Hand-over after my visit to a supplier of machine-tending equipment. Machine builders bolt its products into their own loading cells. It needs a six-axis jointed arm, about 300 a year, to move parts between a machine and a tray.

- Payload is 5 kg, with its centre up to 100 mm ahead of the tool face and 50 mm off the tool's axis. Reach is 1,090 mm from the base axis to the wrist centre.
- Speed: at least 130°/s on the three main axes and 280°/s on the wrist's three.
- Travel: at least 300° at the base, 190° at the shoulder, 220° at the elbow and ±100° of wrist bend.
- The tool must return to a point within 0.1 mm.
- The cabinet exists. It drives 200 V motors, 1,750 W in all.
- The floor plates exist too: 350 mm square, with eight M12 bolts and two opposite 10 mm dowels on a 274 mm circle. Of the part that stands still, only plugs may overhang the plate. The tool face is ISO 9409-1-40-4-M6.
- The last 300 mm, hand straight, must enter a round 150 mm machine opening at any roll angle.
- Mass is at most 85 kg, with a point for a hoist.
- The gripper needs two 4 mm air lines and eight signal wires, brought out at the elbow or beyond. No loose lines before that.
- The arm must hold still when power fails. It must know its position after shipping with both cabinet leads off.
- A runaway at full speed, load and reach must be stopped mechanically on the three main axes.
- Air is 0 to 40 °C with dust and oil mist; they ask for IP54. Duty is two shifts a day for five years, about 20,000 hours.
- Motors, and drive parts that wear out sooner than the arm, must be changeable with the arm bolted down, because builders box it in.

We are a foundry and machine shop. At this volume we can't carry large permanent dies, and fitters assemble by hand at one bench.

## Design

**What the joints must carry**

The worst static case is the arm stretched out level. I split 1,090 mm into 70 mm from the base axis to the shoulder, 545 mm of upper arm and 475 mm to the wrist centre. The tool face is 72 mm further, so the load's centre lies 172 mm beyond the wrist.

I estimate the upper arm with its motor at 15.4 kg, the elbow at 6.6, the forearm at 3.7 and the wrist at 1.2. About the shoulder, the load gives 5 × 9.81 × 1.19 = 58 N m. The links add about 38, 39, 34 and 12, so J2 holds some 180 N m. J3 holds about 55 N m. J5 holds about 9: 5 × 9.81 × 0.179 for the offset load, plus the wrist. J6 holds 5 × 9.81 × 0.05 = 2.5.

A return error of 0.1 mm at the tool face, 1,162 mm out, is 18 seconds of arc. Plain gearing at the joints would spend that on backlash, so each axis ends in a strain wave reducer with its own crossed roller bearing.

**Where the motors go**

The 1,750 W divides into 400, 750, 400, 100, 50 and 50 W, from base to tool.

| Axis | Reduction | Rated / peak, N m | Steady need, N m | Speed, °/s |
|---|---|---|---|---|
| J1 | 1.5 × 80 | 100 / 300 | friction only | 200 |
| J2 | 160 | 229 / 550 | 180 | 150 |
| J3 | 1.2 × 100 | 67 / 157 | 55 | 225 |
| J4 | 1.58 × 50 | 16 / 34 | 9 | 340 |
| J5 | 100 | 11.1 / 33 | 9 | 320 |
| J6 | 80 | 5.4 / 19 | 2.5 | 400 |

J1 mainly accelerates. With about 20 kg m² at full reach, 300 N m gives 15 rad/s², or full speed in a quarter of a second before the drive's own inertia takes its share.

A J1 motor on the axis would block the way for the leads. I hang it 63 mm off the axis inside the column and drive the hollow reducer by belt. It sheds 50 W through an aluminium plate and two blocks into the machined deck. At an estimated 2 W/K it runs 25 K above the casting.

J2 could use a belt too, which would free its bore. But the brake is in the motor, and a torn belt would drop the whole arm. So the 750 W motor lies on the axis and drives through an Oldham coupling, which takes up the offset between the two sets of bearings. The arm then hangs on one side, on the reducer's bearing. A second limb would have to stand outside a motor 140 mm long. The elbow steps back, so the forearm runs in the plane of the base axis.

J3's 2 kg motor at the elbow would add 2 × 9.81 × 0.37 = 7 N m to J2, and on the axis it would close the bore. It sits 174 mm from the shoulder instead, with a long belt. J3 therefore accepts the risk I refused at J2: a torn belt lets the forearm fall. I can't leave it so: before release J3 needs a second brake, still to be designed, on its reducer's input shaft, with a roller switch on the belt that drops it when the belt tears.

For the wrist I weigh two motors in the elbow, with concentric shafts and bevel gears after the reducers. Play of 0.02 mm at a 20 mm pitch radius would become 0.17 mm at the load, which fails the 0.1 mm. So both 50 W motors lie across the forearm. J5's flat gearhead sits in one cheek of the fork, and a bearing on a trunnion steadies the other side. J6 does have a mitre pair, but ahead of its 80 to 1 reducer, which divides the play. J5's motion turns J6's input as well, and the controller must correct for that.

**Leads through turning joints**

Nothing may hang outside before the elbow, so the harness runs through the joints. At J1 it coils in the column and rises through a 36 mm tube; 880 mm of free length takes ±165°, or 190° a metre. At J2 the bore is taken, so the leads roll in a closed channel round the reducer. One leg lies on the shoulder and the other in a trough that turns with the arm, so neither slides. At J3 they twist in a 21 mm tube. At J4 the wrist's leads coil in the spindle, with 600 mm for ±180°.

The harness parts under the deck, in the upper arm and in the elbow, so belts pass over its ends. Air and signals come out on the elbow's side. A battery board behind the base hatch keeps the encoders' turn counts, on wires that don't pass the outer plugs.

**Running into the ends**

J1's lug meets an S355 blade. The drive's peak is 300 / 0.092 = 3.3 kN. The blade's root, 8 × 26 mm with a 35 mm lever, yields fully near 14 kN, so only a runaway bends it. J2 and J3 meet slugs of soft aluminium. J2's, 14 mm across, yields at 154 mm² × 105 MPa = 16 kN, against 550 / 0.0755 = 7.3 kN from the drive. I estimate runaway energies of 128, 123 and 33 J, all to be confirmed by test. These stops are spent after one crash and are then renewed. J4 to J6 rely on the controller, so a fault at J4 could overtwist its leads. It still needs a floating stop between collar and spindle, which isn't drawn yet.

**Housings and how they are made**

At 300 sets, patterns suit us and large dies don't. The base is sand-cast iron: it doesn't move, and its weight helps. Its 300 mm foot takes the eight bolts; J2's slug, crushed at an estimated 31 kN, tips it with 31 × 0.0755 = 2.3 kN m, which puts 4 × 2,300 / (8 × 0.274) = 4.2 kN on the worst.

The shoulder, upper arm, elbow, forearm, wrist body and domed covers are sand-cast A356, treated to T6. They have 1.2° of draft on most sides, and stock wherever they are faced. The upper arm has 5.5 mm walls and a cast deck over the belt, which closes its section without relying on the cover. I estimate 0.4 mm of give for 100 N across the forearm's end, still to be measured.

Round parts are turned: C45 for the turntable and tool flange, 6061 for the collar, spindle and trunnion. The spindle and the J2 seal's sleeve are hard anodised where lips run. Flat plates and J4's bent bracket are laser-cut. Only the two channel pieces at J2 are moulded, in PA6, since their thin curved walls would be slow to machine.

Motors with brakes and encoders, reducers, belts, small pulleys, bearings, seals and connectors are bought.

**Building and reaching it again**

The fitter builds upward from the base: J1 drive, turntable, shoulder, J2, upper arm, J3, elbow, J4, forearm, wrist. The harness goes in before the covers close, all but the small one over J4's belt. J1's motor and belt come out through a 120 × 130 mm hatch in the column. The other motors lie under covers on the arm. An M10 thread under the shoulder's top plate takes a lifting eye.

**Check against the brief**

- Load: met on steady torque. J3 and J5 are tightest, at just over 80 % of rating. The mean torque with acceleration must still be worked out.
- Reach 1,090 mm, 200 V and 1,750 W: met.
- Speed: met by calculation; the slowest main axis makes 4,000 × 6 / 160 = 150°/s against 130, the slowest wrist axis 320°/s against 280.
- Travel: met, with 330°, 190°, 240° and ±120° for 300°, 190°, 220° and ±100°. J2 has nothing to spare.
- Return within 0.1 mm: to be tested.
- Floor plate and tool face: met; the foot is 300 mm across on a 350 mm plate, with eight bolt and two dowel holes on 274 mm, and of the fixed base only plugs overhang. The tool face has four M6 on 40 mm.
- Machine opening: met, at about 130 mm across the wrist covers at any roll, against 150. The gripper's hoses must keep within the 10 mm left all round.
- Mass: about 73.5 kg estimated, to be weighed. Hoist point: met; a DIN 580 M10 eye carries 230 kg straight up.
- Air and signals: met at the elbow. From there to the gripper the builder's own hoses hang outside.
- Holding and position memory: missed at J3, where a torn belt lets the forearm fall. For its second brake I must still work out a hollow form that holds at least 55 / 100 = 0.55 N m and leaves the harness its way, the room beside the belt, the leads through J2 and the switch's circuit. For the rest there are brakes on all six axes, all but J2's acting through a belt, and the battery board; to be tested. A belt torn at J4, J5 or J6 can let the load swing at the wrist: I must work out whether the reducers' friction holds it, or add brakes there too.
- Mechanical stops: to be tested. On the floor the elbow would ground at about 120°, and a lug as narrow as 24° would meet J2's forward slug only at 132°. The upper arm's lug is therefore 59° wide and meets it at 97°. If the drive pushes on, I estimate 8 mm of crushing, which is 6° at a radius of 75.5 mm; the load's centre at full reach, 50 mm below the tool's axis, is then 357 − 1,192 × sin 13° − 50 × cos 13° = 40 mm above the floor, and whether the part and gripper around it clear the floor must still be checked. J3's folded end meets its slug at 146°. With the slug 10° further on, a runaway might touch the shoulder late in its stroke. 5 mm of crushing at a radius of 51.5 mm is 5.6°, so the stroke ends at 152°, some 4° before that later one would begin.
- IP54: to be tested. Covers have gaskets and J1, J2 and J4 have seals, but the outer gaps of J3, J5 and J6 are open as far as their reducers. If dust or oil gets past those, the gaps need wipers too.
- 20,000 hours, at 0 to 40 °C: to be tested, the twisting leads first. At the usual 7,000 h for rated torque and 2,000 rpm, J3's reducer at a steady 55 N m lasts 7,000 × (67 / 55)³ = 12,700 h. Its life on the buyer's real cycle must be worked out; if that is short, J3 needs a larger one.
- Changing motors and belts while bolted down: to be tried on the first arm. J1's motor has to be tilted out through the hatch, with its two blocks off.
- Hand assembly at one bench: not shown yet. The floor cover goes on from below once the arm is built, so the bench needs a hoist or an opening.
- Tooling: no dies for the housings. Apart from simple cutting dies for the rubber parts, the only permanent ones are two moulds for J2's channel pieces, about 200 mm across, and they aren't costed, which I must do before ordering them. I expect small voids in the elbow, arm cover and motor cover, and perhaps at the upper arm's lug, where the metal is 28 mm thick, so the first castings need inspection, and chills or larger feeders where voids show.

The model below still lacks J3's second brake with its switch, and J4's floating stop. I won't release the arm without them.

design.py (build123d, millimetres) builds the pieces and their assembly, and ends with product, the parts list, where each made piece names the folder of its shop programs. Part 1 of 5:

FILE: design.py
"""Six-axis jointed arm, 5 kg payload, 1090 mm reach to the wrist centre."""
import functools
import math
from typing import NamedTuple

from build123d import *


# ---------------------------------------------------------------- axes and pose
J2_AHEAD, J2_HEIGHT = 70, 357
UPPER_ARM, FOREARM, HAND = 545, 475, 72
BASE_TURN, LEAN, TILT, ROLL, BEND = 24.5, 8, 1, 57, 53

AT_BASE = Rot(0, 0, -BASE_TURN)
AT_SHOULDER = Pos(0, -J2_AHEAD, J2_HEIGHT)
AT_ARM = AT_SHOULDER * Rot(-LEAN, 0, 0)
AT_ELBOW = AT_ARM * Pos(0, 0, UPPER_ARM) * Rot(LEAN - TILT, 0, 0)
AT_FOREARM = AT_ELBOW * Pos(0, -FOREARM, 0) * Rot(0, -ROLL, 0)
AT_WRIST = AT_FOREARM * Rot(BEND, 0, 0)

DRAFT, STOCK, COVER_PARTING = 1.2, 2.5, -3  # of the castings
MOULD_DRAFT, WALL_LEAN = 0.6, 0.4  # of the mouldings, and what it comes to on their high walls
GASKET, GASKET_FITTED = 1, 0.8  # soft nitrile, greased; the screws' torque sets the squeeze
PLAY, GRIP, SNUG, LIGHT = 0.04, 0.08, 0.02, 0.01  # on the diameter: of a pilot, a pressed liner, a dowel or a large bearing, a small bearing
LEAD_IN, BARB = 0.5, 0.3
FLOAT = 0.3  # between a steady bearing's outer ring and its shoulder: the reducer alone locates the axis
BUFFER_SHEET = 8  # nitrile of 90 Shore A, for what holds the leads
TICK_WIDE = 2  # every axis has a pair of zero marks, which line up with the upper arm upright and the forearm and the hand level
PITCH = {2.5: 0.45, 3: 0.5, 4: 0.7, 5: 0.8, 6: 1, 8: 1.25, 10: 1.5}
CLEARANCE = {2.5: 2.9, 3: 3.4, 4: 4.5, 5: 5.5, 6: 6.6, 8: 9}
DRILL_POINT, JIG_POINT = math.tan(math.radians(20)), math.tan(math.radians(31))  # height over radius of a 140 degree point, and of a jig drill's 118
X, Y, Z = Vector(1, 0, 0), Vector(0, 1, 0), Vector(0, 0, 1)
UP = (Align.CENTER, Align.CENTER, Align.MIN)
DOWN = (Align.CENTER, Align.CENTER, Align.MAX)


# ---------------------------------------------------------------- features
class Round(float):
    """Third figure of a corner: its radius. A plain third figure is a chamfer."""


def polar(r, angle):
    return r * math.cos(math.radians(angle)), r * math.sin(math.radians(angle))


def circle(pcd, n, start=0):
    return tuple(polar(pcd / 2, start + 360 * k / n) for k in range(n))


def corners(u, v):
    return (u, v), (-u, v), (-u, -v), (u, -v)


def behind(plane, depth=0):
    """The plane that looks the other way, so far under this one."""
    return Plane(plane.origin - plane.z_dir * depth, plane.x_dir, -plane.z_dir)


def outline(points, on=Plane.XY):
    with BuildSketch() as flat:
        Polygon(*[p[:2] for p in points], align=None)
        for u, v, size in (p for p in points if len(p) == 3):
            corner = flat.vertices().sort_by_distance((u, v, 0))[0]
            fillet(corner, size) if isinstance(size, Round) else chamfer(corner, size)
    face = flat.face()
    return on * (face if face.normal_at().Z > 0 else -face)


def panel(u0, u1, v0, v1, r=0, on=Plane.XY):
    """A rectangle between these limits, with corners of radius r."""
    return outline([(u, v, Round(r)) if r else (u, v) for u, v in ((u0, v0), (u1, v0), (u1, v1), (u0, v1))], on)


def centred(size, r=0, on=Plane.XY):
    return panel(-size[0] / 2, size[0] / 2, -size[1] / 2, size[1] / 2, r, on)


def flat_disc(r):
    with BuildSketch() as disc:
        Circle(r)
    return disc.face()


def bow(r, start, end, wide, on):
    """A slot that follows a circle between two angles."""
    middle, outer, inner, tip = (start + end) / 2, r + wide / 2, r - wide / 2, math.degrees(math.atan(wide / 2 / r))
    with BuildSketch() as slot:
        with BuildLine():
            ThreePointArc(polar(outer, start), polar(outer, middle), polar(outer, end))
            ThreePointArc(polar(outer, end), polar(math.hypot(r, wide / 2), end + tip), polar(inner, end))
            ThreePointArc(polar(inner, end), polar(inner, middle), polar(inner, start))
            ThreePointArc(polar(inner, start), polar(math.hypot(r, wide / 2), start - tip), polar(outer, start))
        make_face()
    return on * slot.face()


def sector(inner, outer, middle, half, on=Plane.XY):
    """The part of a ring that lies so many degrees to each side of an angle."""
    start, end = middle - half, middle + half
    with BuildSketch() as part:
        with BuildLine():
            ThreePointArc(polar(outer, start), polar(outer, middle), polar(outer, end))
            Line(polar(outer, end), polar(inner, end))
            ThreePointArc(polar(inner, end), polar(inner, middle), polar(inner, start))
            Line(polar(inner, start), polar(outer, start))
        make_face()
    return on * part.face()


def spin(profile, on=Plane.XY, mode=Mode.ADD):
    """Revolves a profile of (radius, height) about the plane's normal."""
    revolve(outline(profile, Plane(on.origin, on.x_dir, -on.y_dir)), Axis(on.origin, on.z_dir), mode=mode)


def drafted(face, rise, fall=None):
    """A solid that narrows both ways from a face in the parting."""
    with BuildPart() as solid:
        extrude(face, rise, taper=DRAFT)
        extrude(-face, fall or rise, taper=DRAFT)
    return solid.part


def boss(seat, r, high):
    """The hollow in a core that casts a round boss, which narrows up to its seat."""
    spin([(0, -high), (r + 1, -high), (r, 0), (0, 0)], seat, Mode.SUBTRACT)


class Holes(NamedTuple):
    """Like holes that enter a plane. kind: drilled, reamed, tapped, sunk, spotted (flat drill), bored or back-faced."""
    name: str
    kind: str
    on: Plane
    spots: tuple
    d: float
    depth: float
    through: bool = False
    above: float = 0  # cast metal that stands over the plane
    lead_in: float = 0
    pitch: float = 0
    point: float = DRILL_POINT

    @property
    def lead(self):
        return self.pitch or PITCH[self.d]

    def within(self, frame):
        return self._replace(on=Plane(frame.location.inverse() * self.on.location))

    def reverse(self):
        return self._replace(on=behind(self.on, self.depth), spots=tuple((u, -v) for u, v in self.spots))

    def profile(self):
        r, low = self.d / 2, -self.depth
        mouth = [(0, 0), (r + self.lead_in, 0), (r, -self.lead_in)] if self.lead_in else [(0, self.above), (r, self.above)]
        if self.kind == "sunk":
            return [(0, 0), (r, 0), (0, -r)]
        if self.through or self.kind in ("spotted", "bored", "back-faced"):
            return [*mouth, (r, low), (0, low)]
        core, end = ((self.d - self.lead) / 2, low - 2 * self.lead) if self.kind == "tapped" else (r - 0.1, low - 1)
        return [*mouth, (r, low), (core, low), (core, end), (0, end - core * self.point)]


def cut(patterns):
    for holes in patterns:
        with BuildPart(mode=Mode.PRIVATE) as cutter:
            spin(holes.profile())
        add([holes.on.location * Pos(*spot) * cutter.solid() for spot in holes.spots], mode=Mode.SUBTRACT)


class Tick(NamedTuple):
    """A zero mark: a groove in a plane, which runs along its x from the origin."""
    on: Plane
    long: float
    deep: float


def engrave(*ticks):
    for tick in ticks:
        with BuildSketch() as groove:
            with Locations((tick.long / 2, 0)):
                SlotCenterToCenter(tick.long, TICK_WIDE)
        extrude(tick.on * groove.face(), -tick.deep, mode=Mode.SUBTRACT)


HEADS = {  # diameter, height, key
    "ISO4762": {2.5: (4.5, 2.5, 2), 3: (5.5, 3, 2.5), 4: (7, 4, 3), 5: (8.5, 5, 4), 6: (10, 6, 5), 8: (13, 8, 6)},
    "ISO7380": {3: (5.7, 1.65, 2), 4: (7.6, 2.2, 2.5), 5: (9.5, 2.75, 3), 6: (10.5, 3.3, 4)},
    "ISO10642": {3: (6.72, 1.86, 2), 4: (8.96, 2.48, 2.5)},
    "ISO4026": {3: (3, 0, 1.5), 4: (4, 0, 2), 5: (5, 0, 2.5)},
}


@functools.cache
def make_screw(standard, d, length):
    head, high, key = HEADS[standard][d]
    tip = [(0, -length), (d / 2, -length, 0.12 * d)]
    with BuildPart() as screw:
        if standard == "ISO4762":
            spin([*tip, (d / 2, 0), (head / 2, 0), (head / 2, high, 0.1 * d), (0, high)])
        elif standard == "ISO7380":
            spin([*tip, (d / 2, 0), (head / 2, 0), (head / 2, 0.15 * high), (0.4 * head, high, Round(0.3 * head)), (0, high)])
        elif standard == "ISO10642":
            spin([*tip, (d / 2, -high), (head / 2, 0), (0, 0)])
        else:
            spin([*tip, (d / 2, 0), (0, 0)])
        with BuildSketch(Plane.XY.offset(0 if standard == "ISO10642" else high)):
            RegularPolygon(key / 2, 6, major_radius=False)
        extrude(amount=-0.55 * (high or d), mode=Mode.SUBTRACT)
    return screw.part


class Screws(NamedTuple):
    """Like screws whose heads bear on a plane, and which pass through so much grip before their thread begins.
    All go in with threadlocker, which also seals a thread that goes through a wall; cap screws are of class 12.9."""
    name: str
    d: float
    length: float
    on: Plane
    spots: tuple
    grip: float
    standard: str = "ISO4762"

    def clearance(self, thick=0):
        return Holes(self.name, "drilled", self.on, self.spots, CLEARANCE[self.d], thick or self.grip, True)

    def counterbore(self, d, deep):
        return Holes(self.name, "spotted", self.on, self.spots, d, 0, above=deep)

    def countersink(self):
        return Holes(self.name, "sunk", self.on, self.spots, HEADS[self.standard][self.d][0], 0)

    def threads(self, through=0):
        deep = through or self.length - self.grip + 2 * PITCH[self.d]
        return Holes(self.name, "tapped", self.on.offset(-self.grip), self.spots, self.d, deep, bool(through))

    def fitted(self, link):
        return [link * self.on.location * Pos(*spot) * make_screw(self.standard, self.d, self.length) for spot in self.spots]


class Link(NamedTuple):
    """The side view of a link: a round end on the origin, and flanks that narrow to a flat end with round corners."""
    r: float
    half: float  # half the width at the height "at"
    at: float
    top: float
    corner: float

    def inset(self, by, shorter=0):
        return Link(self.r - by, self.half - by, self.at, self.top - by - shorter, max(self.corner - by, 4))

    @property
    def slant(self):
        return math.asin((self.r - self.half) / self.at)

    def side(self, height):
        return self.r / math.cos(self.slant) - height * math.tan(self.slant)

    def face(self, on=Plane.XY):
        u, v = polar(self.r, math.degrees(self.slant))
        with BuildSketch() as view:
            with BuildLine():
                Polyline((u, v), (self.side(self.top), self.top), (-self.side(self.top), self.top), (-u, v))
                ThreePointArc((-u, v), (0, -self.r), (u, v))
            make_face()
            fillet(view.vertices().sort_by(Axis.Y)[-2:], self.corner)
        face = view.face()
        return on * (face if face.normal_at().Z > 0 else -face)

    def spots(self, heights, angles, corner_angle):
        """Places on this outline, in pairs: along the flanks, round the end, and on the corners."""
        u, v = polar(self.corner, corner_angle)
        middle = self.top - self.corner
        right = [*(polar(self.r, a) for a in angles), *((self.side(h), h) for h in heights), (self.side(middle) - self.corner + u, middle + v)]
        return (*right, *((-u, v) for u, v in reversed(right)))


class Motor(NamedTuple):
    watts: int
    side: float
    length: float
    flange: float
    pilot: float
    pcd: float
    screw: float
    holes: int
    shaft: float
    shaft_end: float
    grams: int
    key: float = 0  # its length

    @property
    def spots(self):
        return circle(self.pcd, self.holes, 45)

    def screws(self, name, seat, length):
        return Screws(name, self.screw, length, behind(seat, self.flange), tuple((u, -v) for u, v in self.spots), self.flange)

    def plug(self, k):
        """The middle of the power plug (0) or of the encoder plug (1)."""
        return Vector(0, (self.side + self.plug_size(k).Y) / 2, -self.length * (0.45, 0.88)[k])

    def plug_size(self, k):
        return Vector(*(LARGE_PLUG if self.watts > 100 and k == 0 else SMALL_PLUG))


SMALL_PLUG, LARGE_PLUG = (10, 5, 10), (16, 9, 16)
KEY, KEY_TOP, KEY_ROOM = {14: 5, 19: 6}, {14: 9, 19: 12}, 0.3  # DIN 6885, by the shaft's diameter
FLAT = 0.5  # depth of the flat on the 8 mm shafts
# Flanges, pilots and shafts are the trade's standard; J3 and the wrist take short motors that are built for robots.
J1_MOTOR = Motor(400, 60, 114, 7, 50, 70, 5, 4, 14, 25, 1700, 16)
J2_MOTOR = Motor(750, 80, 140, 8, 70, 90, 6, 4, 19, 35, 3100, 22)
J3_MOTOR = Motor(400, 80, 89, 7, 70, 90, 5, 4, 14, 16, 2000, 10)
J4_MOTOR = Motor(100, 40, 90, 5, 30, 46, 4, 2, 8, 17, 620)
WRIST_MOTOR = Motor(50, 40, 72, 5, 30, 46, 4, 2, 8, 17, 480)


class Reducer(NamedTuple):
    """A hollow strain wave unit with its own crossed roller bearing. z = 0 is the seat of its flange, the output looks up."""
    size: int
    od: float
    flange: float
    pcd: float
    screw: float
    body: float
    depth: float
    out_z: float
    in_z: float
    bore: float
    shaft: float
    out_d: float
    out_pcd: float
    out_screw: float
    in_d: float
    in_pcd: float
    in_screw: float
    grams: tuple

    def flange_screws(self, name, seat, length):
        return Screws(name, self.screw, length, seat.offset(self.flange), circle(self.pcd, 12), self.flange)

    def stop_screws(self, name, seat, length, thick):
        """Four of the flange's screws, which also hold an end stop."""
        spots = circle(self.pcd, 12)
        return Screws(name, self.screw, length, seat.offset(self.flange + thick), spots[-1:] + spots[:3], self.flange + thick)

    def output_screws(self, name, seat, length, grip):
        return Screws(name, self.out_screw, length, seat.offset(self.out_z + grip), circle(self.out_pcd, 12), grip)

    def input_screws(self, name, seat, length, grip):
        return Screws(name, self.in_screw, length, behind(seat, grip - self.in_z), circle(self.in_pcd, 6, 30), grip)


# The pilots of motors and reducers are h7, and are drawn PLAY under size; their bores are H7.
STOP_ANGLE, STOP_DOWEL = 15, (10, 40)  # the middle of the four stop screws; the dowels beside them at J2
FLANGE_DOWEL_HOLE, STOP_DOWEL_HOLE, DOWEL_POSITION = 10.2, 10.1, 0.05  # the pilot alone centres J2's reducer, and the dowels pass its flange with room
PILOT, SHAFT_TIP = 2.5, 1.5  # depth of the recess that takes an output, and of the relief for the input shaft's end
SIZE_40 = Reducer(40, 175, 14, 158, 6, 140, 40, 30, -48, 46, 55, 118, 88, 6, 64, 55, 4, (5236, 1540, 660))
SIZE_25 = Reducer(25, 115, 9, 102, 4, 90, 27.5, 21, -33.5, 29, 35, 76, 57, 4, 42, 35.5, 3, (1428, 420, 190))
SIZE_17 = Reducer(17, 84, 7, 74, 3, 64, 28.5, 20, -35.5, 19, 24, 54, 40, 3, 32, 25.5, 3, (680, 200, 120))


class Gearhead(NamedTuple):
    """A flat strain wave gearhead with an input shaft. z = 0 is the seat of its flange, the output looks up."""
    od: float
    flange_z: float  # the far face of the flange
    pcd: float
    holes: int
    screw: float
    body: float
    body_z: float  # the far face of the body
    out_d: float
    out_z: float
    out_pcd: float
    out_holes: int
    in_z: float
    step_z: float  # the input shaft's shoulder
    grams: tuple
    dowels: tuple = ()


J5_HEAD = Gearhead(74, -4.5, 67, 8, 3, 60, 12.5, 36, 15, 24, 8, -17, -5, (270, 70, 9), circle(24, 2, 22.5))
J6_HEAD = Gearhead(53, 7, 46.5, 6, 2.5, 40, -16.5, 32, 9, 18, 6, -40, -27, (180, 45, 18), circle(24, 2, 30))
WRIST_SHAFT, WRIST_SHAFT_ROOT, WRIST_DOWEL = 8, 10, (3, 6)


class Teeth(NamedTuple):
    """HTD tooth form."""
    pitch: float
    back: float
    line: float  # from the belt's land to its cords
    tooth: tuple  # half width, height
    groove: tuple  # half width, depth
    corner: float  # radius at the tips of a pulley's teeth
    belt: float  # width of the belt, and of its flanged pulley
    pulley: float


HTD_5M = Teeth(5, 1.2, 0.57, (1.5, 1.95), (1.65, 2.15), 0.5, 9, 11)
HTD_3M = Teeth(3, 0.8, 0.38, (0.95, 1.15), (1.05, 1.3), 0.25, 6, 9)


class Belt(NamedTuple):
    form: Teeth
    driver: int
    follower: int
    length: int

    def radius(self, teeth):
        return teeth * self.form.pitch / 2 / math.pi

    def tip(self, teeth):
        return self.radius(teeth) - self.form.line

    @property
    def count(self):
        return round(self.length / self.form.pitch)

    @property
    def centres(self):
        r, big, c = self.radius(self.driver), self.radius(self.follower), self.length / 2
        for _ in range(20):
            slant = math.asin((big - r) / c)
            c = (self.length - math.pi * (big + r) - 2 * slant * (big - r)) / 2 / math.cos(slant)
        return c


J1_BELT, J3_BELT = Belt(HTD_5M, 30, 45, 315), Belt(HTD_5M, 25, 30, 880)
J4_BELT, J5_BELT, J6_BELT = Belt(HTD_3M, 24, 38, 192), Belt(HTD_3M, 24, 24, 234), Belt(HTD_3M, 24, 24, 330)
PULLEY_BOSS = 2.5


def grooves(belt, teeth):
    """The tooth gaps of a bought pulley, one of them at 180 degrees; the tips' radii are left off"""
    half, deep = belt.form.groove
    with BuildSketch() as gaps:
        with PolarLocations(belt.tip(teeth) - deep + half + 0.5, teeth, 180 * (teeth % 2)):
            SlotCenterToCenter(1, 2 * half)
    return gaps.sketch


def motor_section(motor):
    """The square frame, with its corners let in for the screws."""
    half, clear = motor.side / 2, polar(motor.pcd / 2, 45)[0] - HEADS["ISO4762"][motor.screw][0] / 2 - 0.5
    with BuildSketch() as section:
        Rectangle(motor.side, motor.side)
        with Locations(*corners(half, half)):
            RectangleRounded(2 * (half - clear), 2 * (half - clear), 0.6 * motor.screw, mode=Mode.SUBTRACT)
    return section.sketch


def motor_plug(motor, k):
    with Locations(motor.plug(k)):
        Box(*motor.plug_size(k))


@functools.cache
def make_motor_stator(motor):
    half, long = motor.side / 2, motor.length
    with BuildPart() as stator:
        extrude(outline([(u, v, 0.07 * motor.side) for u, v in corners(half, half)]), -motor.flange)
        extrude(motor_section(motor), -0.56 * long)
        spin([(0, 0), ((motor.pilot - PLAY) / 2, 0), ((motor.pilot - PLAY) / 2, PILOT, LEAD_IN), (0, PILOT)])
        motor_plug(motor, 0)
        spin([(0, PILOT), (motor.shaft / 2 + 0.1, PILOT), (motor.shaft / 2 + 0.1, -0.12 * long), (0.25 * motor.side, -0.12 * long), (0.25 * motor.side, -long), (0, -long)], mode=Mode.SUBTRACT)
        cut([motor.screws("Flange", Plane.XY, 0).clearance()])
    return stator.part


@functools.cache
def make_motor_brake(motor):
    with BuildPart() as brake:
        extrude(Plane.XY.offset(-0.56 * motor.length) * motor_section(motor), -0.22 * motor.length)
        Hole(motor.shaft / 2 + 0.1, motor.length)
    return brake.part


@functools.cache
def make_motor_encoder(motor):
    half, start = motor.side / 2, -0.78 * motor.length
    with BuildPart() as cap:
        extrude(Plane.XY.offset(start) * motor_section(motor), -0.22 * motor.length)
        chamfer(cap.faces().sort_by(Axis.Z)[0].edges(), 0.8)
        motor_plug(motor, 1)
        spin([(0, start), (0.6 * half, start), (0.6 * half, 3 - motor.length), (0, 3 - motor.length)], mode=Mode.SUBTRACT)
    return cap.part


@functools.cache
def make_motor_rotor(motor):
    r, drum, disc, long = motor.shaft / 2, 0.25 * motor.side - 0.5, 0.27 * motor.side, motor.length
    with BuildPart() as rotor:
        spin([(0, motor.shaft_end), (r, motor.shaft_end, LEAD_IN), (r, -0.13 * long), (drum, -0.13 * long), (drum, -0.55 * long), (r, -0.55 * long),
              (r, -0.84 * long), (disc, -0.84 * long), (disc, -0.86 * long), (0, -0.86 * long)])
        if motor.key:
            with BuildSketch(Plane.YZ):
                with Locations((0, motor.shaft_end - 2 - motor.key / 2)):
                    SlotOverall(motor.key, KEY[motor.shaft], rotation=90)
            extrude(amount=KEY_TOP[motor.shaft])
        else:
            extrude(panel(r - FLAT, r + 1, -r, r, on=Plane.XY.offset(PILOT + 1)), motor.shaft_end, mode=Mode.SUBTRACT)
    return rotor.part


@functools.cache
def make_reducer_housing(unit, dowels=()):
    r, rim, shaft, race, top = (unit.body - PLAY) / 2, (unit.od - PLAY) / 2, unit.shaft / 2 + 0.45, unit.out_d / 2 + 0.45, unit.out_z - PILOT - 0.5
    with BuildPart() as housing:
        spin([(shaft, -unit.depth), (r, -unit.depth, 0.8), (r, 0), (rim, 0), (rim, unit.flange), (r, unit.flange), (r, top, 0.8), (race, top), (race, 2), (shaft, 2)])
        cut([unit.flange_screws("Flange", Plane.XY, 0).clearance()])
        for spot in dowels:
            with Locations(spot):
                Hole(FLANGE_DOWEL_HOLE / 2)
    return housing.part


@functools.cache
def make_reducer_output(unit):
    shaft, r = unit.shaft / 2 + 0.45, (unit.out_d - PLAY) / 2
    with BuildPart() as output:
        spin([(shaft, 2.3), (r, 2.3), (r, unit.out_z, LEAD_IN), (shaft, unit.out_z)])
        with Locations((0, 0, unit.out_z)), Locations(*circle(unit.out_pcd, 12)):
            Hole(unit.out_screw / 2, 1.5 * unit.out_screw)
    return output.part


@functools.cache
def make_reducer_input(unit):
    bore, r, step = unit.bore / 2, unit.shaft / 2, -unit.depth - 0.4
    with BuildPart() as shaft:
        spin([(bore, unit.in_z, 0.3), (unit.in_d / 2, unit.in_z), (unit.in_d / 2, step), (r, step), (r, unit.out_z + 1, LEAD_IN), (bore, unit.out_z + 1)])
        with Locations((0, 0, unit.in_z)), Locations(*circle(unit.in_pcd, 6, 30)):
            Hole(unit.in_screw / 2, 4.5)
    return shaft.part


def make_gearhead_housing(head):
    r, body, shaft, race = head.od / 2, (head.body - PLAY) / 2, WRIST_SHAFT_ROOT / 2 + 0.1, head.out_d / 2 + 0.3
    with BuildPart() as housing:
        spin([(0, 0), (r, 0), (r, head.flange_z, LEAD_IN), (0, head.flange_z)])
        spin([(0, 0), (body, 0), (body, head.body_z, LEAD_IN), (0, head.body_z)])
        spin([(0, -50), (shaft, -50), (shaft, head.out_z - 10), (race, head.out_z - 10), (race, head.out_z), (0, head.out_z)], mode=Mode.SUBTRACT)
        with Locations(*circle(head.pcd, head.holes, 180 / head.holes)):
            Hole(CLEARANCE[head.screw] / 2)
            if head.flange_z > 0:
                with Locations((0, 0, head.flange_z)):
                    Hole(head.screw - 0.1, head.screw)
    return housing.part


def make_gearhead_output(head):
    r = (head.out_d - PLAY) / 2
    with BuildPart() as output:
        spin([(0, head.out_z - 9.7), (r, head.out_z - 9.7), (r, head.out_z, 0.3), (0, head.out_z)])
        with Locations((0, 0, head.out_z)):
            with Locations(*circle(head.out_pcd, head.out_holes)):
                Hole(1.5, 5)
            for spot in head.dowels:
                with Locations(spot):
                    Hole(WRIST_DOWEL[0] / 2, WRIST_DOWEL[1] / 2 + 0.3)
    return output.part


def make_gearhead_input(head):
    r, root = WRIST_SHAFT / 2, WRIST_SHAFT_ROOT / 2
    with BuildPart() as shaft:
        spin([(0, head.in_z), (r, head.in_z, LEAD_IN), (r, head.step_z), (root, head.step_z), (root, head.out_z - 10), (0, head.out_z - 10)])
        extrude(panel(r - FLAT, r + 1, -r, r, on=Plane.XY.offset(head.in_z)), 10, mode=Mode.SUBTRACT)
    return shaft.part


def set_screw(name, hub, shaft, d, length):
    """A set screw along the hub's x, on the key or the flat of its shaft."""
    return Screws(name, d, length, Plane(hub.origin + hub.x_dir * (KEY_TOP.get(shaft, shaft / 2 - FLAT) + length), hub.y_dir, hub.x_dir), ((0, 0),), 0, "ISO4026")


def keyway(bore):
    extrude(panel(0, KEY_TOP[bore] + KEY_ROOM, -KEY[bore] / 2, KEY[bore] / 2), 40, both=True, mode=Mode.SUBTRACT)


@functools.cache
def make_flanged_pulley(belt, bore, screw):
    tip, half, lane = belt.tip(belt.driver), belt.form.pulley / 2, belt.form.belt / 2 + 0.3
    with BuildPart() as pulley:
        Cylinder(tip, 2 * lane)
        extrude(Rot(0, 0, 180 * (belt.driver % 2)) * grooves(belt, belt.driver), lane, both=True, mode=Mode.SUBTRACT)
        for way in (1, -1):
            spin([(0, way * lane), (tip + 2.4, way * lane), (tip + 2.4, way * half), (0, way * half)])
        if belt.form == HTD_3M:  # the boss bears on an inner ring
            spin([(0, -half), (5.25, -half), (5.25, -half - PULLEY_BOSS), (0, -half - PULLEY_BOSS)])
        Hole(bore / 2)
        if bore in KEY:
            keyway(bore)
        spin([(0, 0), (screw / 2, 0), (screw / 2, tip + 1), (0, tip + 1)], Plane.YZ, Mode.SUBTRACT)
    return pulley.part


def make_belt(belt):
    """Round the follower at the origin and the driver on +x."""
    form, big, small, c = belt.form, belt.radius(belt.follower), belt.radius(belt.driver), belt.centres
    slant = math.asin((big - small) / c)
    wrap, run, part = big * (math.pi / 2 + slant), c * math.cos(slant), form.tooth[0]

    def at(s, out):  # s along the cords from the follower's far side
        s %= belt.length
        if s > belt.length / 2:
            u, v = at(belt.length - s, out)
            return u, -v
        along = min(max(s - wrap, 0), run) / run
        turn = math.pi - min(s, wrap) / big - max(s - wrap - run, 0) / small
        r = big + (small - big) * along + out
        return c * along + r * math.cos(turn), r * math.sin(turn)

    back, land = form.back + 0.4 - form.line, -form.line
    ends = [wrap, wrap + run, -wrap - run, -wrap]
    with BuildPart() as band:
        with BuildSketch():
            with BuildLine():
                Line(at(ends[0], back), at(ends[1], back))
                ThreePointArc(at(ends[1], back), at(belt.length / 2, back), at(ends[2], back))
                Line(at(ends[2], back), at(ends[3], back))
                ThreePointArc(at(ends[3], back), at(0, back), at(ends[0], back))
            make_face()
            teeth = []
            for s in (k * form.pitch for k in range(belt.count)):
                teeth.append(Edge.make_three_point_arc(at(s - part, land), at(s, land - form.tooth[1]), at(s + part, land)))
                teeth.append(Edge.make_line(at(s + part, land), at(s + form.pitch - part, land)))
            add(Face(Wire(teeth)), mode=Mode.SUBTRACT)
        extrude(amount=form.belt / 2, both=True)
    return band.part


def pulley_profile(unit, belt, thick, wall=1.5, long=PILOT):
    """A large pulley hangs under z = 0; its spigot enters the reducer's input shaft."""
    tip, spigot = belt.tip(belt.follower), (unit.bore - PLAY) / 2
    bore = unit.bore / 2 - wall
    return [(bore, -thick, 0.3), (tip, -thick, 0.3), (tip, 0, 0.3), (spigot, 0), (spigot, long, 0.4), (bore, long)]


def pulley(profile, belt, holes):
    (half, deep), tip = belt.form.groove, belt.tip(belt.follower)
    with BuildPart() as wheel:
        spin(profile)
        with BuildSketch() as teeth:
            add(flat_disc(tip), rotation=180)
            with PolarLocations(tip - deep + half, belt.follower, 180):
                Circle(half, mode=Mode.SUBTRACT)
            fillet(teeth.vertices(), belt.form.corner)
        extrude(amount=profile[0][1], both=True, mode=Mode.INTERSECT)
        cut(holes)
    return wheel.part


def tube_profile(d, bore, seat, length, barbed=False):
    """A liner that keeps the harness off a reducer's spinning bore; it is pressed in up to its collar at z = 0, and a barb snaps out behind its seat."""
    r, tight, barb = d / 2 - 0.2, (d + GRIP) / 2, d / 2 + BARB
    rise = [(r, -seat - 3), (barb, -seat - 1), (barb, -seat)] if barbed else [(r, -seat - 1)]
    return [(bore / 2, -length, 0.3), (r, -length, 0.3), *rise, (tight, -seat), (tight, 0), (d / 2 + 2, 0), (d / 2 + 2, 2, 0.3), (bore / 2, 2, 0.8)]


def turned(profile, holes=()):
    with BuildPart() as piece:
        spin(profile)
        cut(holes)
    return piece.part


def plate(face, thick, holes=()):
    with BuildPart() as piece:
        extrude(face, thick)
        cut(holes)
    return piece.part


def flat_ring(outer, inner, thick, holes=()):
    with BuildPart() as ring:
        with BuildSketch():
            Circle(outer / 2)
            Circle(inner / 2, mode=Mode.SUBTRACT)
        extrude(amount=thick)
        cut(holes)
    return ring.part


def slotted(face, motor, screws, frame, travel=4):
    """A motor plate's blank: the pilot hole, and slots along x that let it tension the belt."""
    holes = screws.clearance().within(frame)
    with BuildSketch() as blank:
        add(face)
        Circle(motor.pilot / 2 + 0.1, mode=Mode.SUBTRACT)
        with Locations(*[tuple(holes.on.from_local_coords(spot))[:2] for spot in holes.spots]):
            SlotCenterToCenter(travel, holes.d, mode=Mode.SUBTRACT)
    return blank.sketch


def gasket(outer, inner, screws):
    with BuildPart() as seal:
        with BuildSketch():
            add(outer)
            add(inner, mode=Mode.SUBTRACT)
            with Locations(*screws.spots):
                Circle(CLEARANCE[screws.d] / 2, mode=Mode.SUBTRACT)
        extrude(amount=GASKET)
    return seal.part


def squeezed(face):
    """The place of a gasket on this face."""
    return face.offset((GASKET_FITTED - GASKET) / 2).location


def make_o_ring(bore, cord):
    with BuildPart() as ring:
        Torus((bore + cord) / 2, cord / 2)
    return ring.part


def make_lip_seal(size):
    """A rotary shaft seal, with its open side at the bottom."""
    shaft, od, wide = size[0] / 2, size[1] / 2, size[2]
    lip = [(shaft + u * wide / 8, v * wide / 8) for u, v in ((0.8, 1.2), (2.4, 1.6), (3, 6))]
    return turned([(od, 0, wide / 16), (od, wide), (shaft + 1.5 * wide / 8, wide), (shaft - 0.2, 2.5 * wide / 8), *lip, (od - 1.8 * wide / 8, 0.75 * wide), (od - 1.8 * wide / 8, 0)])


def make_wiper(size):
    """A metal-cased dust seal, with its lip at the top, drawn as it is before the shaft spreads it."""
    shaft, od, wide = size[0] / 2, size[1] / 2, size[2]
    return turned([(od, 0, 0.5), (od, wide), (shaft - 0.7, wide), (shaft - 0.7, wide - 1), (shaft + 1.5, wide - 3), (shaft + 1.5, 0)])


LUG_THICK, LUG_LONG, LUG_AXIS = 1, 16, 2.3  # of a ring terminal


def earth_screw(name, seat, length, lugs=2, washer=0):
    return Screws(name, 4, length, seat.offset(washer + lugs * LUG_THICK), ((0, 0),), washer + lugs * LUG_THICK, "ISO7380")


# ---------------------------------------------------------------- base and J1
class Shell(NamedTuple):
    """A round connector with the shell sizes of MIL-DTL-38999 series III."""
    size: int
    square: float  # of the flange's screws
    thread: float
    body: float
    nut: float


POWER_SHELL, SIGNAL_SHELL = Shell(23, 34.93, 38.1, 34.2, 44.9), Shell(21, 31.75, 34.9, 31, 41.6)
POWER_JOINT, SIGNAL_JOINT = Shell(19, 29.36, 31.75, 27.8, 37.9), Shell(17, 26.97, 30.2, 24.7, 35.7)
FOOT_R, FOOT_RIM, FOOT_ROOT, FOOT_BLEND, BOLT_SEAT = 150, 13, 20, 12, 12.5
FLOOR_PCD, FLOOR_HOLE, FLOOR_DOWEL, BOLT_SEAT_D, BOLT_SEAT_PCD = 274, 14, 10, 70, 316  # for eight M12 bolts, with washers ISO 7089
COLUMN_R, COLUMN_INSIDE, COLUMN_TOP = 106, 98, 236
FOOT_EARTH, FOOT_EARTH_SEAT = (124.5, 190, 16), (159, 80)  # a screw for the frame's earth strap: radius, angle and height; the radius and size of its seat
BAND_ANGLE, BAND_WIDE, BAND_HIGH = -66, 22, 1.5  # a low rib up the column
J1_SEAL = (190, 200, 7)
DECK_UNDER, DECK_TOP, MOTOR_ROOM = 177, 193, 99.5
PANEL_X, PANEL_ROOT, PANEL_Z, PANEL_HALF, PANEL_HIGH, PANEL_THICK = -118, -88, 152, 48, 44, 4
SOCKET_Y, SOCKET_FLANGE, SOCKET_REAR, PLUG_LONG = 23, 3, 14, 45
PANEL_OPENING = [(u, v, Round(3)) for u, v in ((41, 22), (-41, 22), (-41, -25), (-32, -25), (-32, -36), (32, -36), (32, -25), (41, -25))]
SILL_WALL, SILL_HALF, SILL_LEVELS = 8, 41, (66, 103, 136)  # the boss is cored out under the opening, to an even wall: the pocket's foot, knee and top
AIR_INLETS, UNION_THREAD, UNION_REAR = ((-8, -27), (-24, -27)), (8, 1), 14  # for the hand's air
# The panel is plated, and free of paint under its earth screw and under the sockets' conductive gaskets
PANEL_EARTH_SPOT, TOOTHED_WASHER = (25, -29), (8, 4.3, 0.5)
OVAL, OVAL_X, OVAL_Z, OVAL_DEEP = (20, 8), -107, (140, 165), 10
# Through the hatch, cells, J1's motor, belt and stop and the harness are changed while the robot stands bolted down
HATCH_Y, HATCH_Z, HATCH, HATCH_OPENING, HATCH_THICK, HATCH_BOSS = 110, 102, (144, 154), (120, 130), 5, 38
HATCH_DOME, HATCH_DOME_HIGH, HATCH_WALL, BOARD_SUNK = (81, 95), 20, 4, 11  # the board lies in the cover's dome
BOARD, BOARD_THICK, BOARD_POSTS, BOARD_PLUG = (72, 58), 1.6, corners(32, 25), (14, 21)
CELL_HOLDERS, HOLDER_PEGS, PEG_HOLE = ((-26, 5), (-26, -12.7)), ((2.75, 6), (49.23, -6)), 2.64  # Keystone 2460, for AA cells
FLOOR_COVER_R, FLOOR_COVER_THICK, FLOOR_RECESS = 115, 5, 6
# J1's motor sheds its 50 W through an aluminium plate and two blocks, with thermal paste between, into the machined deck: 2 W/K, a rise of 25 K
DRIVE_ANGLE, DECK_FACED_R, J1_PLATE_THICK, MOTOR_PLATE, PLATE_WASHER = 90, 92, 10, 5, (16, 8.4, 1.6)
BLOCK, BLOCK_HIGH, BLOCK_CLAMP, BLOCK_BOLTS = (71, 91, 41.5, 18.5), 45, (83, 35.5), (44, 53)  # angles count from the drive
# J1's end stop: a lug under the turntable meets a blade that rises through a slot in the deck, 1.3 degrees past the range
# The drive's 300 N m is 3.3 kN there. From 14 kN the blade bends at its root, and takes the 128 J of full speed and reach in 9 mm (12 if the drive pushes on).
# The lug, the foot and the screws stay elastic. A straight blade's edge halves the sight hole; a bent one is drawn out below, through the hatch.
J1_RANGE, BLADE, BLADE_HIGH, BLADE_ROOT, BLADE_SLOT = 165, (88.5, 96.5, DRIVE_ANGLE, 8.2), 40.5, 2, (92, DRIVE_ANGLE - 10, DRIVE_ANGLE + 10, 13)
STOP_FOOT, STOP_NOSE, STOP_THICK, STOP_BOLT, SIGHT_HOLE = (71, 90.5, DRIVE_ANGLE, 22), 11.5, 14, 15, (13.5, 104, 213)
KEY_HOLE, KEY_HOLE_SEAT = 9, 11  # for a rubber plug
# The harness parts at two connectors on a plate under the deck, so that J1's belt can be passed over its end
JOINTS, JOINT_PLATE_THICK, STANDOFF, STANDOFF_STUD, STANDOFF_ANGLES = {POWER_JOINT: (-61, -35), SIGNAL_JOINT: (-69, 4)}, 3, 70, 10, (159, 231)
JOINT_PLATE = [(u, v, Round(4)) for u, v in ((-88, 24), (-88, -20), (-80, -55), (-54, -71), (-40, -66), (-40, -14), (-50, 24), (-68, 37), (-81, 37))]
CLIP_D, CLIP_BAND, CLIP_REACH, CLIP_GRIP, CLIP_BOSS = 25.4, 1.4, 20, 3, 12
BASE_COIL_AXIS, BASE_COIL_R, BASE_CLIP_BEFORE = Plane((14, -26, 0), polar(1, 245), Z), 42, 17  # the harness coils up from the floor's clip
PULLEY_THICK = {SIZE_40: 12, SIZE_25: 11, SIZE_17: 8}

J1_SEAT = Plane.XY.offset(DECK_TOP)
J1_INPUT = J1_SEAT.rotated((0, 0, DRIVE_ANGLE))
J1_PULLEY_SEAT = J1_INPUT.offset(SIZE_40.in_z)
J1_LANE = J1_PULLEY_SEAT.offset(-PULLEY_THICK[SIZE_40] / 2)
UNDER_DECK = Plane((0, 0, DECK_UNDER), X, -Z)
J1_MOTOR_SEAT = Plane((*polar(J1_BELT.centres, DRIVE_ANGLE), DECK_UNDER - BLOCK_HIGH - J1_PLATE_THICK), polar(1, DRIVE_ANGLE), Z)
J1_DRIVER = Plane(J1_MOTOR_SEAT.offset(J1_LANE.origin.Z - J1_MOTOR_SEAT.origin.Z).location * Rot(0, 0, 180 / J1_BELT.driver))
STOP_SEAT = Plane.XY.offset(DECK_UNDER - STOP_THICK)
JOINT_SEAT = Plane.XY.offset(DECK_UNDER - STANDOFF - JOINT_PLATE_THICK)
JOINT_FACES = {shell: behind(Plane(JOINT_SEAT.from_local_coords(spot))) for shell, spot in JOINTS.items()}
PANEL_FACE = Plane((PANEL_X, 0, PANEL_Z), -Y, -X)
HATCH_FACE = Plane((0, HATCH_Y, HATCH_Z), -X, Y)
PANEL_SEAT, HATCH_SEAT = PANEL_FACE.offset(GASKET_FITTED), HATCH_FACE.offset(GASKET_FITTED)
PANEL_FRONT = PANEL_SEAT.offset(PANEL_THICK)
SOCKET_SEAT = PANEL_FRONT.offset(GASKET_FITTED)
PANEL_EARTH = Plane(PANEL_SEAT.from_local_coords(PANEL_EARTH_SPOT), (0, *polar(1, 33)), X)
BOARD_SEAT = Plane(HATCH_SEAT.offset(BOARD_SUNK).origin, Z, -Y)
SOCKETS = {POWER_SHELL: SOCKET_Y, SIGNAL_SHELL: -SOCKET_Y}
COLUMN_TICK = Tick(Plane((3.5 - COLUMN_R, 0, COLUMN_TOP), -X, Z), 6, 1)
OVAL_SEATS = [Plane((OVAL_X, -PANEL_HALF, z), Z, -Y) for z in OVAL_Z]
SIGHT_FACE = Plane(SIGHT_HOLE, -X, Y)
FLOOR_GASKET_FACE = behind(Plane.XY.offset(FLOOR_RECESS))
FLOOR_COVER_SEAT = FLOOR_GASKET_FACE.offset(GASKET_FITTED)
BASE_CLIP_SEAT = Plane(BASE_COIL_AXIS.location * Pos(BASE_COIL_R, -BASE_CLIP_BEFORE, FLOOR_COVER_SEAT.origin.Z))
EARTH_SEAT = Plane((*polar(SIZE_40.pcd / 2, 285), DECK_UNDER), polar(1, 175), -Z)  # on the bare, machined deck


def under_deck(*angles):
    """Places on the reducer's bolt circle, seen from below."""
    return tuple(polar(SIZE_40.pcd / 2, -a) for a in angles)


J1_FLANGE_SCREWS = SIZE_40.flange_screws("J1 reducer screw", J1_SEAT, 25)
STOP_SCREWS = Screws("Stop plate screw", 8, 25, UNDER_DECK.offset(STOP_THICK), under_deck(DRIVE_ANGLE - STOP_BOLT, DRIVE_ANGLE + STOP_BOLT), STOP_THICK)
J1_PULLEY_SCREWS = SIZE_40.input_screws("J1 pulley screw", J1_INPUT, 12, 8)
J1_MOTOR_SCREWS = J1_MOTOR.screws("J1 motor screw", J1_MOTOR_SEAT, 16)
BLOCK_SCREWS = Screws("Motor block screw", 6, 50, UNDER_DECK.offset(38), under_deck(*(DRIVE_ANGLE + side * a for side in (1, -1) for a in BLOCK_BOLTS)), 38)
J1_PLATE_GRIP = J1_PLATE_THICK + PLATE_WASHER[2]
J1_PLATE_SCREWS = Screws("J1 plate screw", 8, 25, UNDER_DECK.offset(BLOCK_HIGH + J1_PLATE_GRIP), tuple(polar(BLOCK_CLAMP[0], -DRIVE_ANGLE - side * BLOCK_CLAMP[1]) for side in (1, -1)), J1_PLATE_GRIP)
J1_SET_SCREW = set_screw("J1 set screw", J1_DRIVER, J1_MOTOR.shaft, 4, 8)
JOINT_PLATE_SCREWS = Screws("Junction plate screw", 6, 12, behind(JOINT_SEAT), under_deck(*STANDOFF_ANGLES), JOINT_PLATE_THICK)
JOINT_SCREWS = Screws("Junction screw", 3, 6, behind(JOINT_SEAT).offset(SOCKET_FLANGE), tuple((x + u, v - y) for shell, (x, y) in JOINTS.items() for u, v in corners(shell.square / 2, shell.square / 2)), SOCKET_FLANGE)
FLOOR_SCREWS = Screws("Floor cover screw", 4, 12, FLOOR_COVER_SEAT.offset(FLOOR_COVER_THICK), circle(214, 12, 15), FLOOR_COVER_THICK + GASKET_FITTED, "ISO10642")
PANEL_SCREWS = Screws("Panel screw", 4, 12, PANEL_FRONT, corners(38, 34), PANEL_THICK + GASKET_FITTED, "ISO7380")
SOCKET_SCREWS = Screws("Socket screw", 3, 8, SOCKET_SEAT.offset(SOCKET_FLANGE), tuple((middle + u, v) for shell, middle in SOCKETS.items() for u, v in corners(shell.square / 2, shell.square / 2)), SOCKET_FLANGE + GASKET_FITTED)
HATCH_SCREWS = Screws("Battery cover screw", 4, 12, HATCH_SEAT.offset(HATCH_THICK), (*corners(66, 24), *corners(66, 71), *corners(22, 71)), HATCH_THICK + GASKET_FITTED, "ISO7380")
BOARD_SCREWS = Screws("Board screw", 3, 6, BOARD_SEAT.offset(BOARD_THICK), BOARD_POSTS, BOARD_THICK, "ISO7380")
BASE_CLIP_SCREW = Screws("Base clip screw", 5, 8, BASE_CLIP_SEAT.offset(CLIP_GRIP), ((CLIP_REACH, 0),), CLIP_GRIP, "ISO7380")
EARTH_SCREW = earth_screw("Earth screw", EARTH_SEAT, 8)
PANEL_EARTH_SCREW = earth_screw("Panel earth screw", PANEL_EARTH, 6, washer=TOOTHED_WASHER[2])
FOOT_EARTH_SCREW = Screws("Foot earth screw", 4, 8, Plane.XY.offset(FOOT_EARTH[2]), (polar(*FOOT_EARTH[:2]),), 0, "ISO7380")

DECK_THICK = DECK_TOP - DECK_UNDER
DECK_HOLES = [J1_FLANGE_SCREWS.threads(DECK_THICK), Holes("Standoff", "tapped", UNDER_DECK, JOINT_PLATE_SCREWS.spots, 6, DECK_THICK, True).reverse(),
              *(screws.threads(DECK_THICK).reverse() for screws in (STOP_SCREWS, BLOCK_SCREWS, EARTH_SCREW))]
BASE_HOLES = [
    Holes("Recess for the floor cover", "bored", behind(Plane.XY), ((0, 0),), 2 * FLOOR_COVER_R + 1, FLOOR_RECESS),
    Holes("Mouth and reducer seat", "bored", Plane.XY.offset(COLUMN_TOP), ((0, 0),), 2 * COLUMN_INSIDE, COLUMN_TOP - DECK_TOP),
    Holes("Seal seat", "bored", Plane.XY.offset(COLUMN_TOP), ((0, 0),), *J1_SEAL[1:], lead_in=LEAD_IN),
    Holes("Reducer bore", "bored", J1_SEAT, ((0, 0),), SIZE_40.body, 20, True, lead_in=1),
    Holes("Underside of the deck", "back-faced", UNDER_DECK, ((0, 0),), 2 * DECK_FACED_R, 0, above=4),
    Holes("Seat of a floor bolt", "back-faced", Plane.XY.offset(BOLT_SEAT), circle(BOLT_SEAT_PCD, 8, 22.5), BOLT_SEAT_D, 0, above=8),
    Holes("Seat of the earth screw", "back-faced", FOOT_EARTH_SCREW.on, (polar(FOOT_EARTH_SEAT[0], FOOT_EARTH[1]),), FOOT_EARTH_SEAT[1], 0, above=4),
    Holes("Floor bolt", "drilled", behind(Plane.XY), circle(FLOOR_PCD, 8, 22.5), FLOOR_HOLE, BOLT_SEAT, True),
    Holes("Floor dowel", "reamed", behind(Plane.XY), circle(FLOOR_PCD, 2), FLOOR_DOWEL, FOOT_RIM + 3.5, True),
    FLOOR_SCREWS.threads(), FOOT_EARTH_SCREW.threads(FOOT_EARTH[2]).reverse(), HATCH_SCREWS.threads(), *DECK_HOLES,
    PANEL_SCREWS.threads()._replace(spots=PANEL_SCREWS.spots[:2]), PANEL_SCREWS.threads(SILL_WALL)._replace(spots=PANEL_SCREWS.spots[2:]),
    Holes("Sight hole", "spotted", SIGHT_FACE, ((0, 0),), KEY_HOLE_SEAT, 0, above=3), Holes("Sight hole", "drilled", SIGHT_FACE, ((0, 0),), KEY_HOLE, 9, True),
]

@functools.cache
def base_casting():
    """Parted on y = 0, with stock on both ends and on the two hatches."""
    top, bottom = PANEL_Z + PANEL_HIGH, PANEL_Z - PANEL_HIGH
    with BuildPart() as base:
        spin([(0, -10), (FOOT_R, -10), (FOOT_R, FOOT_RIM, Round(4)), (COLUMN_R, FOOT_ROOT, Round(FOOT_BLEND)), (COLUMN_R, COLUMN_TOP + 10), (0, COLUMN_TOP + 10)])
        crest, half = COLUMN_R + BAND_HIGH, BAND_WIDE / 2
        rib = [(crest - 7, -half - 10), (crest, -half, Round(6)), (crest, half, Round(6)), (crest - 7, half + 10)]
        extrude(outline(rib, Plane((0, 0, FOOT_RIM), polar(1, BAND_ANGLE), Z)), COLUMN_TOP)
        add(drafted(panel(-200, 200, -5.6, COLUMN_TOP + 5, on=Plane.XZ), FOOT_R + 5), mode=Mode.INTERSECT)
        face = PANEL_X - STOCK - 1
        add(drafted(outline([(PANEL_ROOT, top), (face, top), (face, bottom), (-100, 72), (PANEL_ROOT, 72)], Plane.XZ), PANEL_HALF))
        extrude(panel(-HATCH[0] / 2 - 1, HATCH[0] / 2 + 1, -HATCH[1] / 2 - 1, HATCH[1] / 2 + 1, 8, HATCH_FACE.offset(-HATCH_BOSS)), HATCH_BOSS + STOCK, taper=DRAFT)
    return base.part


@functools.cache
def base_core():
    bore, under, top = SIZE_40.body / 2 - STOCK, DECK_UNDER - 2, DECK_TOP + STOCK
    with BuildPart() as core:
        spin([(0, -35), (MOTOR_ROOM, -35), (MOTOR_ROOM, under, Round(5)), (bore, under), (bore, top), (COLUMN_INSIDE - STOCK, top, Round(2)), (COLUMN_INSIDE - STOCK, COLUMN_TOP + 35), (0, COLUMN_TOP + 35)])
        extrude(outline(PANEL_OPENING, PANEL_FACE.offset(25)), -58)
        with BuildPart() as sill:
            (foot, knee, high), front = SILL_LEVELS, PANEL_X + SILL_WALL
            extrude(outline([(PANEL_ROOT, high), (front, high), (front, knee, Round(6)), (PANEL_ROOT, foot)], Plane.XZ), SILL_HALF, both=True)
            fillet([edge for edge in sill.edges() if abs(edge.center().Y) > 1 and edge.center().X < PANEL_ROOT - 1 and edge.center().Z < high - 1], 2.5)
        extrude(centred(HATCH_OPENING, 8, HATCH_FACE.offset(20)), -60)
        extrude(bow(*BLADE_SLOT, Plane.XY.offset(under - 6)), top - under + 7, dir=Z)
    return core.part


def make_base():
    with BuildPart() as base:
        add(base_casting())
        add(base_core(), mode=Mode.SUBTRACT)
        split(bisect_by=Plane.XY, keep=Keep.TOP)
        split(bisect_by=Plane.XY.offset(COLUMN_TOP), keep=Keep.BOTTOM)
        for face, size in ((PANEL_FACE, (110, 110)), (HATCH_FACE, (HATCH[0] + 4, HATCH[1] + 4))):
            extrude(centred(size, on=face), 10, mode=Mode.SUBTRACT)
        with BuildSketch(*OVAL_SEATS):
            SlotOverall(*OVAL)
        extrude(amount=-OVAL_DEEP - 1, mode=Mode.SUBTRACT)
        cut(BASE_HOLES)
        engrave(COLUMN_TICK)
    return base.part


FLOOR_COVER_HOLES = [h.within(FLOOR_COVER_SEAT) for h in (FLOOR_SCREWS.clearance(FLOOR_COVER_THICK), FLOOR_SCREWS.countersink(), BASE_CLIP_SCREW.threads(FLOOR_COVER_THICK))]


def make_floor_cover():
    with BuildPart() as cover:
        Cylinder(FLOOR_COVER_R, FLOOR_COVER_THICK, align=UP)
        cut(FLOOR_COVER_HOLES)
    return cover.part


def make_floor_gasket():
    return gasket(flat_disc(FLOOR_COVER_R), flat_disc(MOTOR_ROOM), FLOOR_SCREWS)


def union_threads(on, spots, thick):
    return Holes("Union", "tapped", on, spots, UNION_THREAD[0], thick, True, pitch=UNION_THREAD[1])


PANEL_SIZE = (2 * PANEL_HALF - 2, 2 * PANEL_HIGH - 4)
PANEL_HOLES = [h.within(PANEL_SEAT) for h in (SOCKET_SCREWS.threads(PANEL_THICK), PANEL_EARTH_SCREW.threads(PANEL_THICK).reverse(), union_threads(PANEL_FRONT, AIR_INLETS, PANEL_THICK))]


def make_connector_panel():
    with BuildPart() as sheet:
        with BuildSketch():
            RectangleRounded(*PANEL_SIZE, 4)
            for shell, middle in SOCKETS.items():
                with Locations((middle, 0)):
                    Circle(shell.body / 2 + 0.6, mode=Mode.SUBTRACT)
        extrude(amount=PANEL_THICK)
        cut([PANEL_SCREWS.clearance().within(PANEL_SEAT), *PANEL_HOLES])
    return sheet.part


def make_panel_gasket():
    return gasket(centred(PANEL_SIZE, 4), outline(PANEL_OPENING), PANEL_SCREWS)


def make_socket_gasket(shell):
    with BuildPart() as seal:
        extrude(flange_face(shell, shell.body / 2 + 0.1), GASKET)
    return seal.part


BATTERY_COVER_HOLES = [h.within(HATCH_SEAT) for h in (
    HATCH_SCREWS.counterbore(9, 2), HATCH_SCREWS.clearance(HATCH_THICK).reverse(), Holes("Board seat", "spotted", BOARD_SEAT, BOARD_POSTS, 11, 0, above=3), BOARD_SCREWS.threads())]


def battery_cover_casting():
    """A flange and a dome, with stock under z = 0."""
    top = HATCH_THICK + 1
    with BuildPart() as cover:
        add(drafted(centred(HATCH, 7, Plane.XY.offset(COVER_PARTING)), top - COVER_PARTING, 1))
        extrude(centred(HATCH_DOME, 12, Plane.XY.offset(top)), HATCH_DOME_HIGH - top, taper=5)
        fillet(cover.faces().sort_by(Axis.Z)[-1].edges(), 5)
        fillet(cover.faces().filter_by(Plane.XY).sort_by(Axis.Z)[1].inner_wires()[0].edges(), 3)
    return cover.part


def battery_cover_core():
    with BuildPart() as core:
        extrude(centred([side - 2 * HATCH_WALL - 2 for side in HATCH_DOME], 7, Plane.XY.offset(-18)), 18 + HATCH_DOME_HIGH - HATCH_WALL)
        fillet(core.faces().sort_by(Axis.Z)[-1].edges(), 2)
        for v, u in BOARD_POSTS:
            boss(Plane((u, v, BOARD_SUNK - 2), X, -Z), 4, 10)
    return core.part


def make_battery_cover():
    return domed_cover(battery_cover_casting(), battery_cover_core(), BATTERY_COVER_HOLES)


def make_battery_gasket():
    return gasket(centred(HATCH, 7), centred(HATCH_OPENING, 8), HATCH_SCREWS)


def make_battery_board():
    with BuildPart() as board:
        with BuildSketch():
            RectangleRounded(*BOARD, 3)
            with Locations(*BOARD_POSTS):
                Circle(1.6, mode=Mode.SUBTRACT)
            with Locations(*CELL_HOLDERS), Locations(*HOLDER_PEGS):
                Circle(PEG_HOLE / 2, mode=Mode.SUBTRACT)
        extrude(amount=BOARD_THICK)
    return board.part


J1_PLATE_HOLES = [J1_MOTOR_SCREWS.threads(J1_PLATE_THICK).within(J1_MOTOR_SEAT)]


def make_j1_motor_plate():
    half = [(93, 28), (74, 58), (48, 58), (30, 33)]
    rim = [(u - J1_BELT.centres, v, Round(4)) for u, v in [*half, *((u, -v) for u, v in reversed(half))]]
    return plate(slotted(outline(rim), J1_MOTOR, J1_PLATE_SCREWS, J1_MOTOR_SEAT, 3), J1_PLATE_THICK, J1_PLATE_HOLES)


def motor_block(side):
    """The ring sector and the holes of the block on the left (1) or on the right (-1) of J1's belt."""
    (inner, outer, middle, half), k = BLOCK, side < 0
    bolts, clamp = BLOCK_SCREWS._replace(spots=BLOCK_SCREWS.spots[2 * k:2 * k + 2]), J1_PLATE_SCREWS._replace(spots=J1_PLATE_SCREWS.spots[k:k + 1])
    holes = bolts.counterbore(11, BLOCK_HIGH - bolts.grip), bolts.clearance(), clamp.threads()
    return (inner, outer, -DRIVE_ANGLE - side * middle, half), [h.within(UNDER_DECK) for h in holes]


def make_motor_block(side):
    ring, holes = motor_block(side)
    return plate(sector(*ring), BLOCK_HIGH, holes)


JOINT_PLATE_HOLES = [JOINT_SCREWS.threads(JOINT_PLATE_THICK).within(JOINT_SEAT)]


def make_junction_plate():
    with BuildPart() as sheet:
        with BuildSketch():
            add(outline(JOINT_PLATE))
            for shell, spot in JOINTS.items():
                with Locations(spot):
                    Circle(shell.body / 2 + 0.6, mode=Mode.SUBTRACT)
        extrude(amount=JOINT_PLATE_THICK)
        cut([JOINT_PLATE_SCREWS.clearance().within(JOINT_SEAT), *JOINT_PLATE_HOLES])
    return sheet.part


J1_PULLEY = pulley_profile(SIZE_40, J1_BELT, PULLEY_THICK[SIZE_40])
J1_PULLEY_HOLES = [h.within(J1_PULLEY_SEAT) for h in (J1_PULLEY_SCREWS.counterbore(8, PULLEY_THICK[SIZE_40] - J1_PULLEY_SCREWS.grip), J1_PULLEY_SCREWS.clearance())]


def make_j1_pulley():
    return pulley(J1_PULLEY, J1_BELT, J1_PULLEY_HOLES)


def make_standoff(d, across, length, stud):
    with BuildPart() as post:
        spin([(0, 0), (0.59 * across, 0, 0.08 * across), (0.59 * across, length, 0.08 * across), (0, length)])
        with BuildSketch():
            RegularPolygon(across / 2, 6, major_radius=False, rotation=30)
        extrude(amount=length, mode=Mode.INTERSECT)
        spin([(0, length), (d / 2, length), (d / 2, length + stud, 0.7), (0, length + stud)])
        Hole(d / 2, 12)
    return post.part


STOP_HOLES = [STOP_SCREWS.clearance().within(STOP_SEAT)]


def stop_foot():
    with BuildSketch() as foot:
        add([sector(*STOP_FOOT), sector(STOP_FOOT[0], BLADE[1], DRIVE_ANGLE, STOP_NOSE)])
        fillet([foot.vertices().sort_by_distance((*polar(STOP_FOOT[1], DRIVE_ANGLE + side * STOP_NOSE), 0))[0] for side in (1, -1)], 5.5)
    return foot.face()


def make_stop_plate():
    """A foot under the deck, and a blade in the way of the turntable's lug."""
    with BuildPart() as stop:
        extrude(sector(STOP_FOOT[0], BLADE[1] + 5, *STOP_FOOT[2:]), STOP_THICK, dir=Z)
        extrude(sector(*BLADE), STOP_THICK + BLADE_HIGH, dir=Z)
        fillet(stop.faces().filter_by(Plane.XY).sort_by(Axis.Z)[1].inner_wires()[0].edges(), BLADE_ROOT)
        extrude(stop_foot(), STOP_THICK + BLADE_HIGH, dir=Z, mode=Mode.INTERSECT)
        cut(STOP_HOLES)
    return stop.part


def make_oval_plug():
    with BuildPart() as plug:
        with BuildSketch():
            SlotOverall(OVAL[0] + 0.3, OVAL[1] + 0.3)
        extrude(amount=-OVAL_DEEP + 4)
        with BuildSketch():
            SlotOverall(OVAL[0] + 3, OVAL[1] + 3)
        extrude(amount=1)
    return plug.part


def flange_face(shell, bore=0):
    with BuildSketch() as flange:
        RectangleRounded(shell.square + 8, shell.square + 8, 4)
        with Locations(*corners(shell.square / 2, shell.square / 2)):
            Circle(1.7, mode=Mode.SUBTRACT)
        if bore:
            Circle(bore, mode=Mode.SUBTRACT)
    return flange.face()


def make_socket(shell):
    r, thread = shell.body / 2, shell.thread / 2
    with BuildPart() as socket:
        extrude(flange_face(shell), SOCKET_FLANGE)
        spin([(0, -SOCKET_REAR), (r, -SOCKET_REAR, LEAD_IN), (r, 7), (thread, 7), (thread, 19, 1), (r - 2.5, 19), (r - 2.5, 8), (0, 8)])
        with Locations((0, r - 2.5, 19)):  # key
            Box(2.5, 2, 11, align=DOWN)
    return socket.part


def make_plug(shell, straight=False):
    """A knurled coupling nut and a shell, which is straight or points down."""
    r, thread, nut = shell.body / 2 + 1, shell.thread / 2, shell.nut / 2
    with BuildPart() as plug:
        spin([(thread, 8), (nut, 8, 1), (nut, 23, 1), (r, 23), (r, 25), (0, 25), (0, 19), (thread, 19)])
        with Locations((0, 0, 11)), PolarLocations(nut + 0.6, 12, 15):
            Cylinder(1.5, 9, align=UP, mode=Mode.SUBTRACT)
        if straight:
            spin([(0, 25), (r, 25), (r, PLUG_LONG, 1), (0, PLUG_LONG)])
        else:
            revolve(Plane.XY.offset(25) * flat_disc(r), Axis((0, -r - 1, 25), X), 90)
            spin([(0, 0), (r, 0), (r, 6), (r + 1.5, 6), (r + 1.5, 18, 1), (12, 18), (10, 30), (0, 30)], Plane((0, -r - 1, r + 26), X, -Y))
    return plug.part


def make_union(bore):
    """A fitting that is screwed through a wall, for air (with a bore) or for signals."""
    r = UNION_THREAD[0] / 2
    with BuildPart() as union:
        with BuildSketch():
            RegularPolygon(5, 6, major_radius=False)
        extrude(amount=4)
        spin([(0, -UNION_REAR), (r, -UNION_REAR, LEAD_IN), (r, 10, LEAD_IN), (0, 10)])
        spin([(0, 2), (2, 2), (2, 10), (0, 10)], mode=Mode.SUBTRACT)
        if bore:
            Hole(bore / 2)
    return union.part
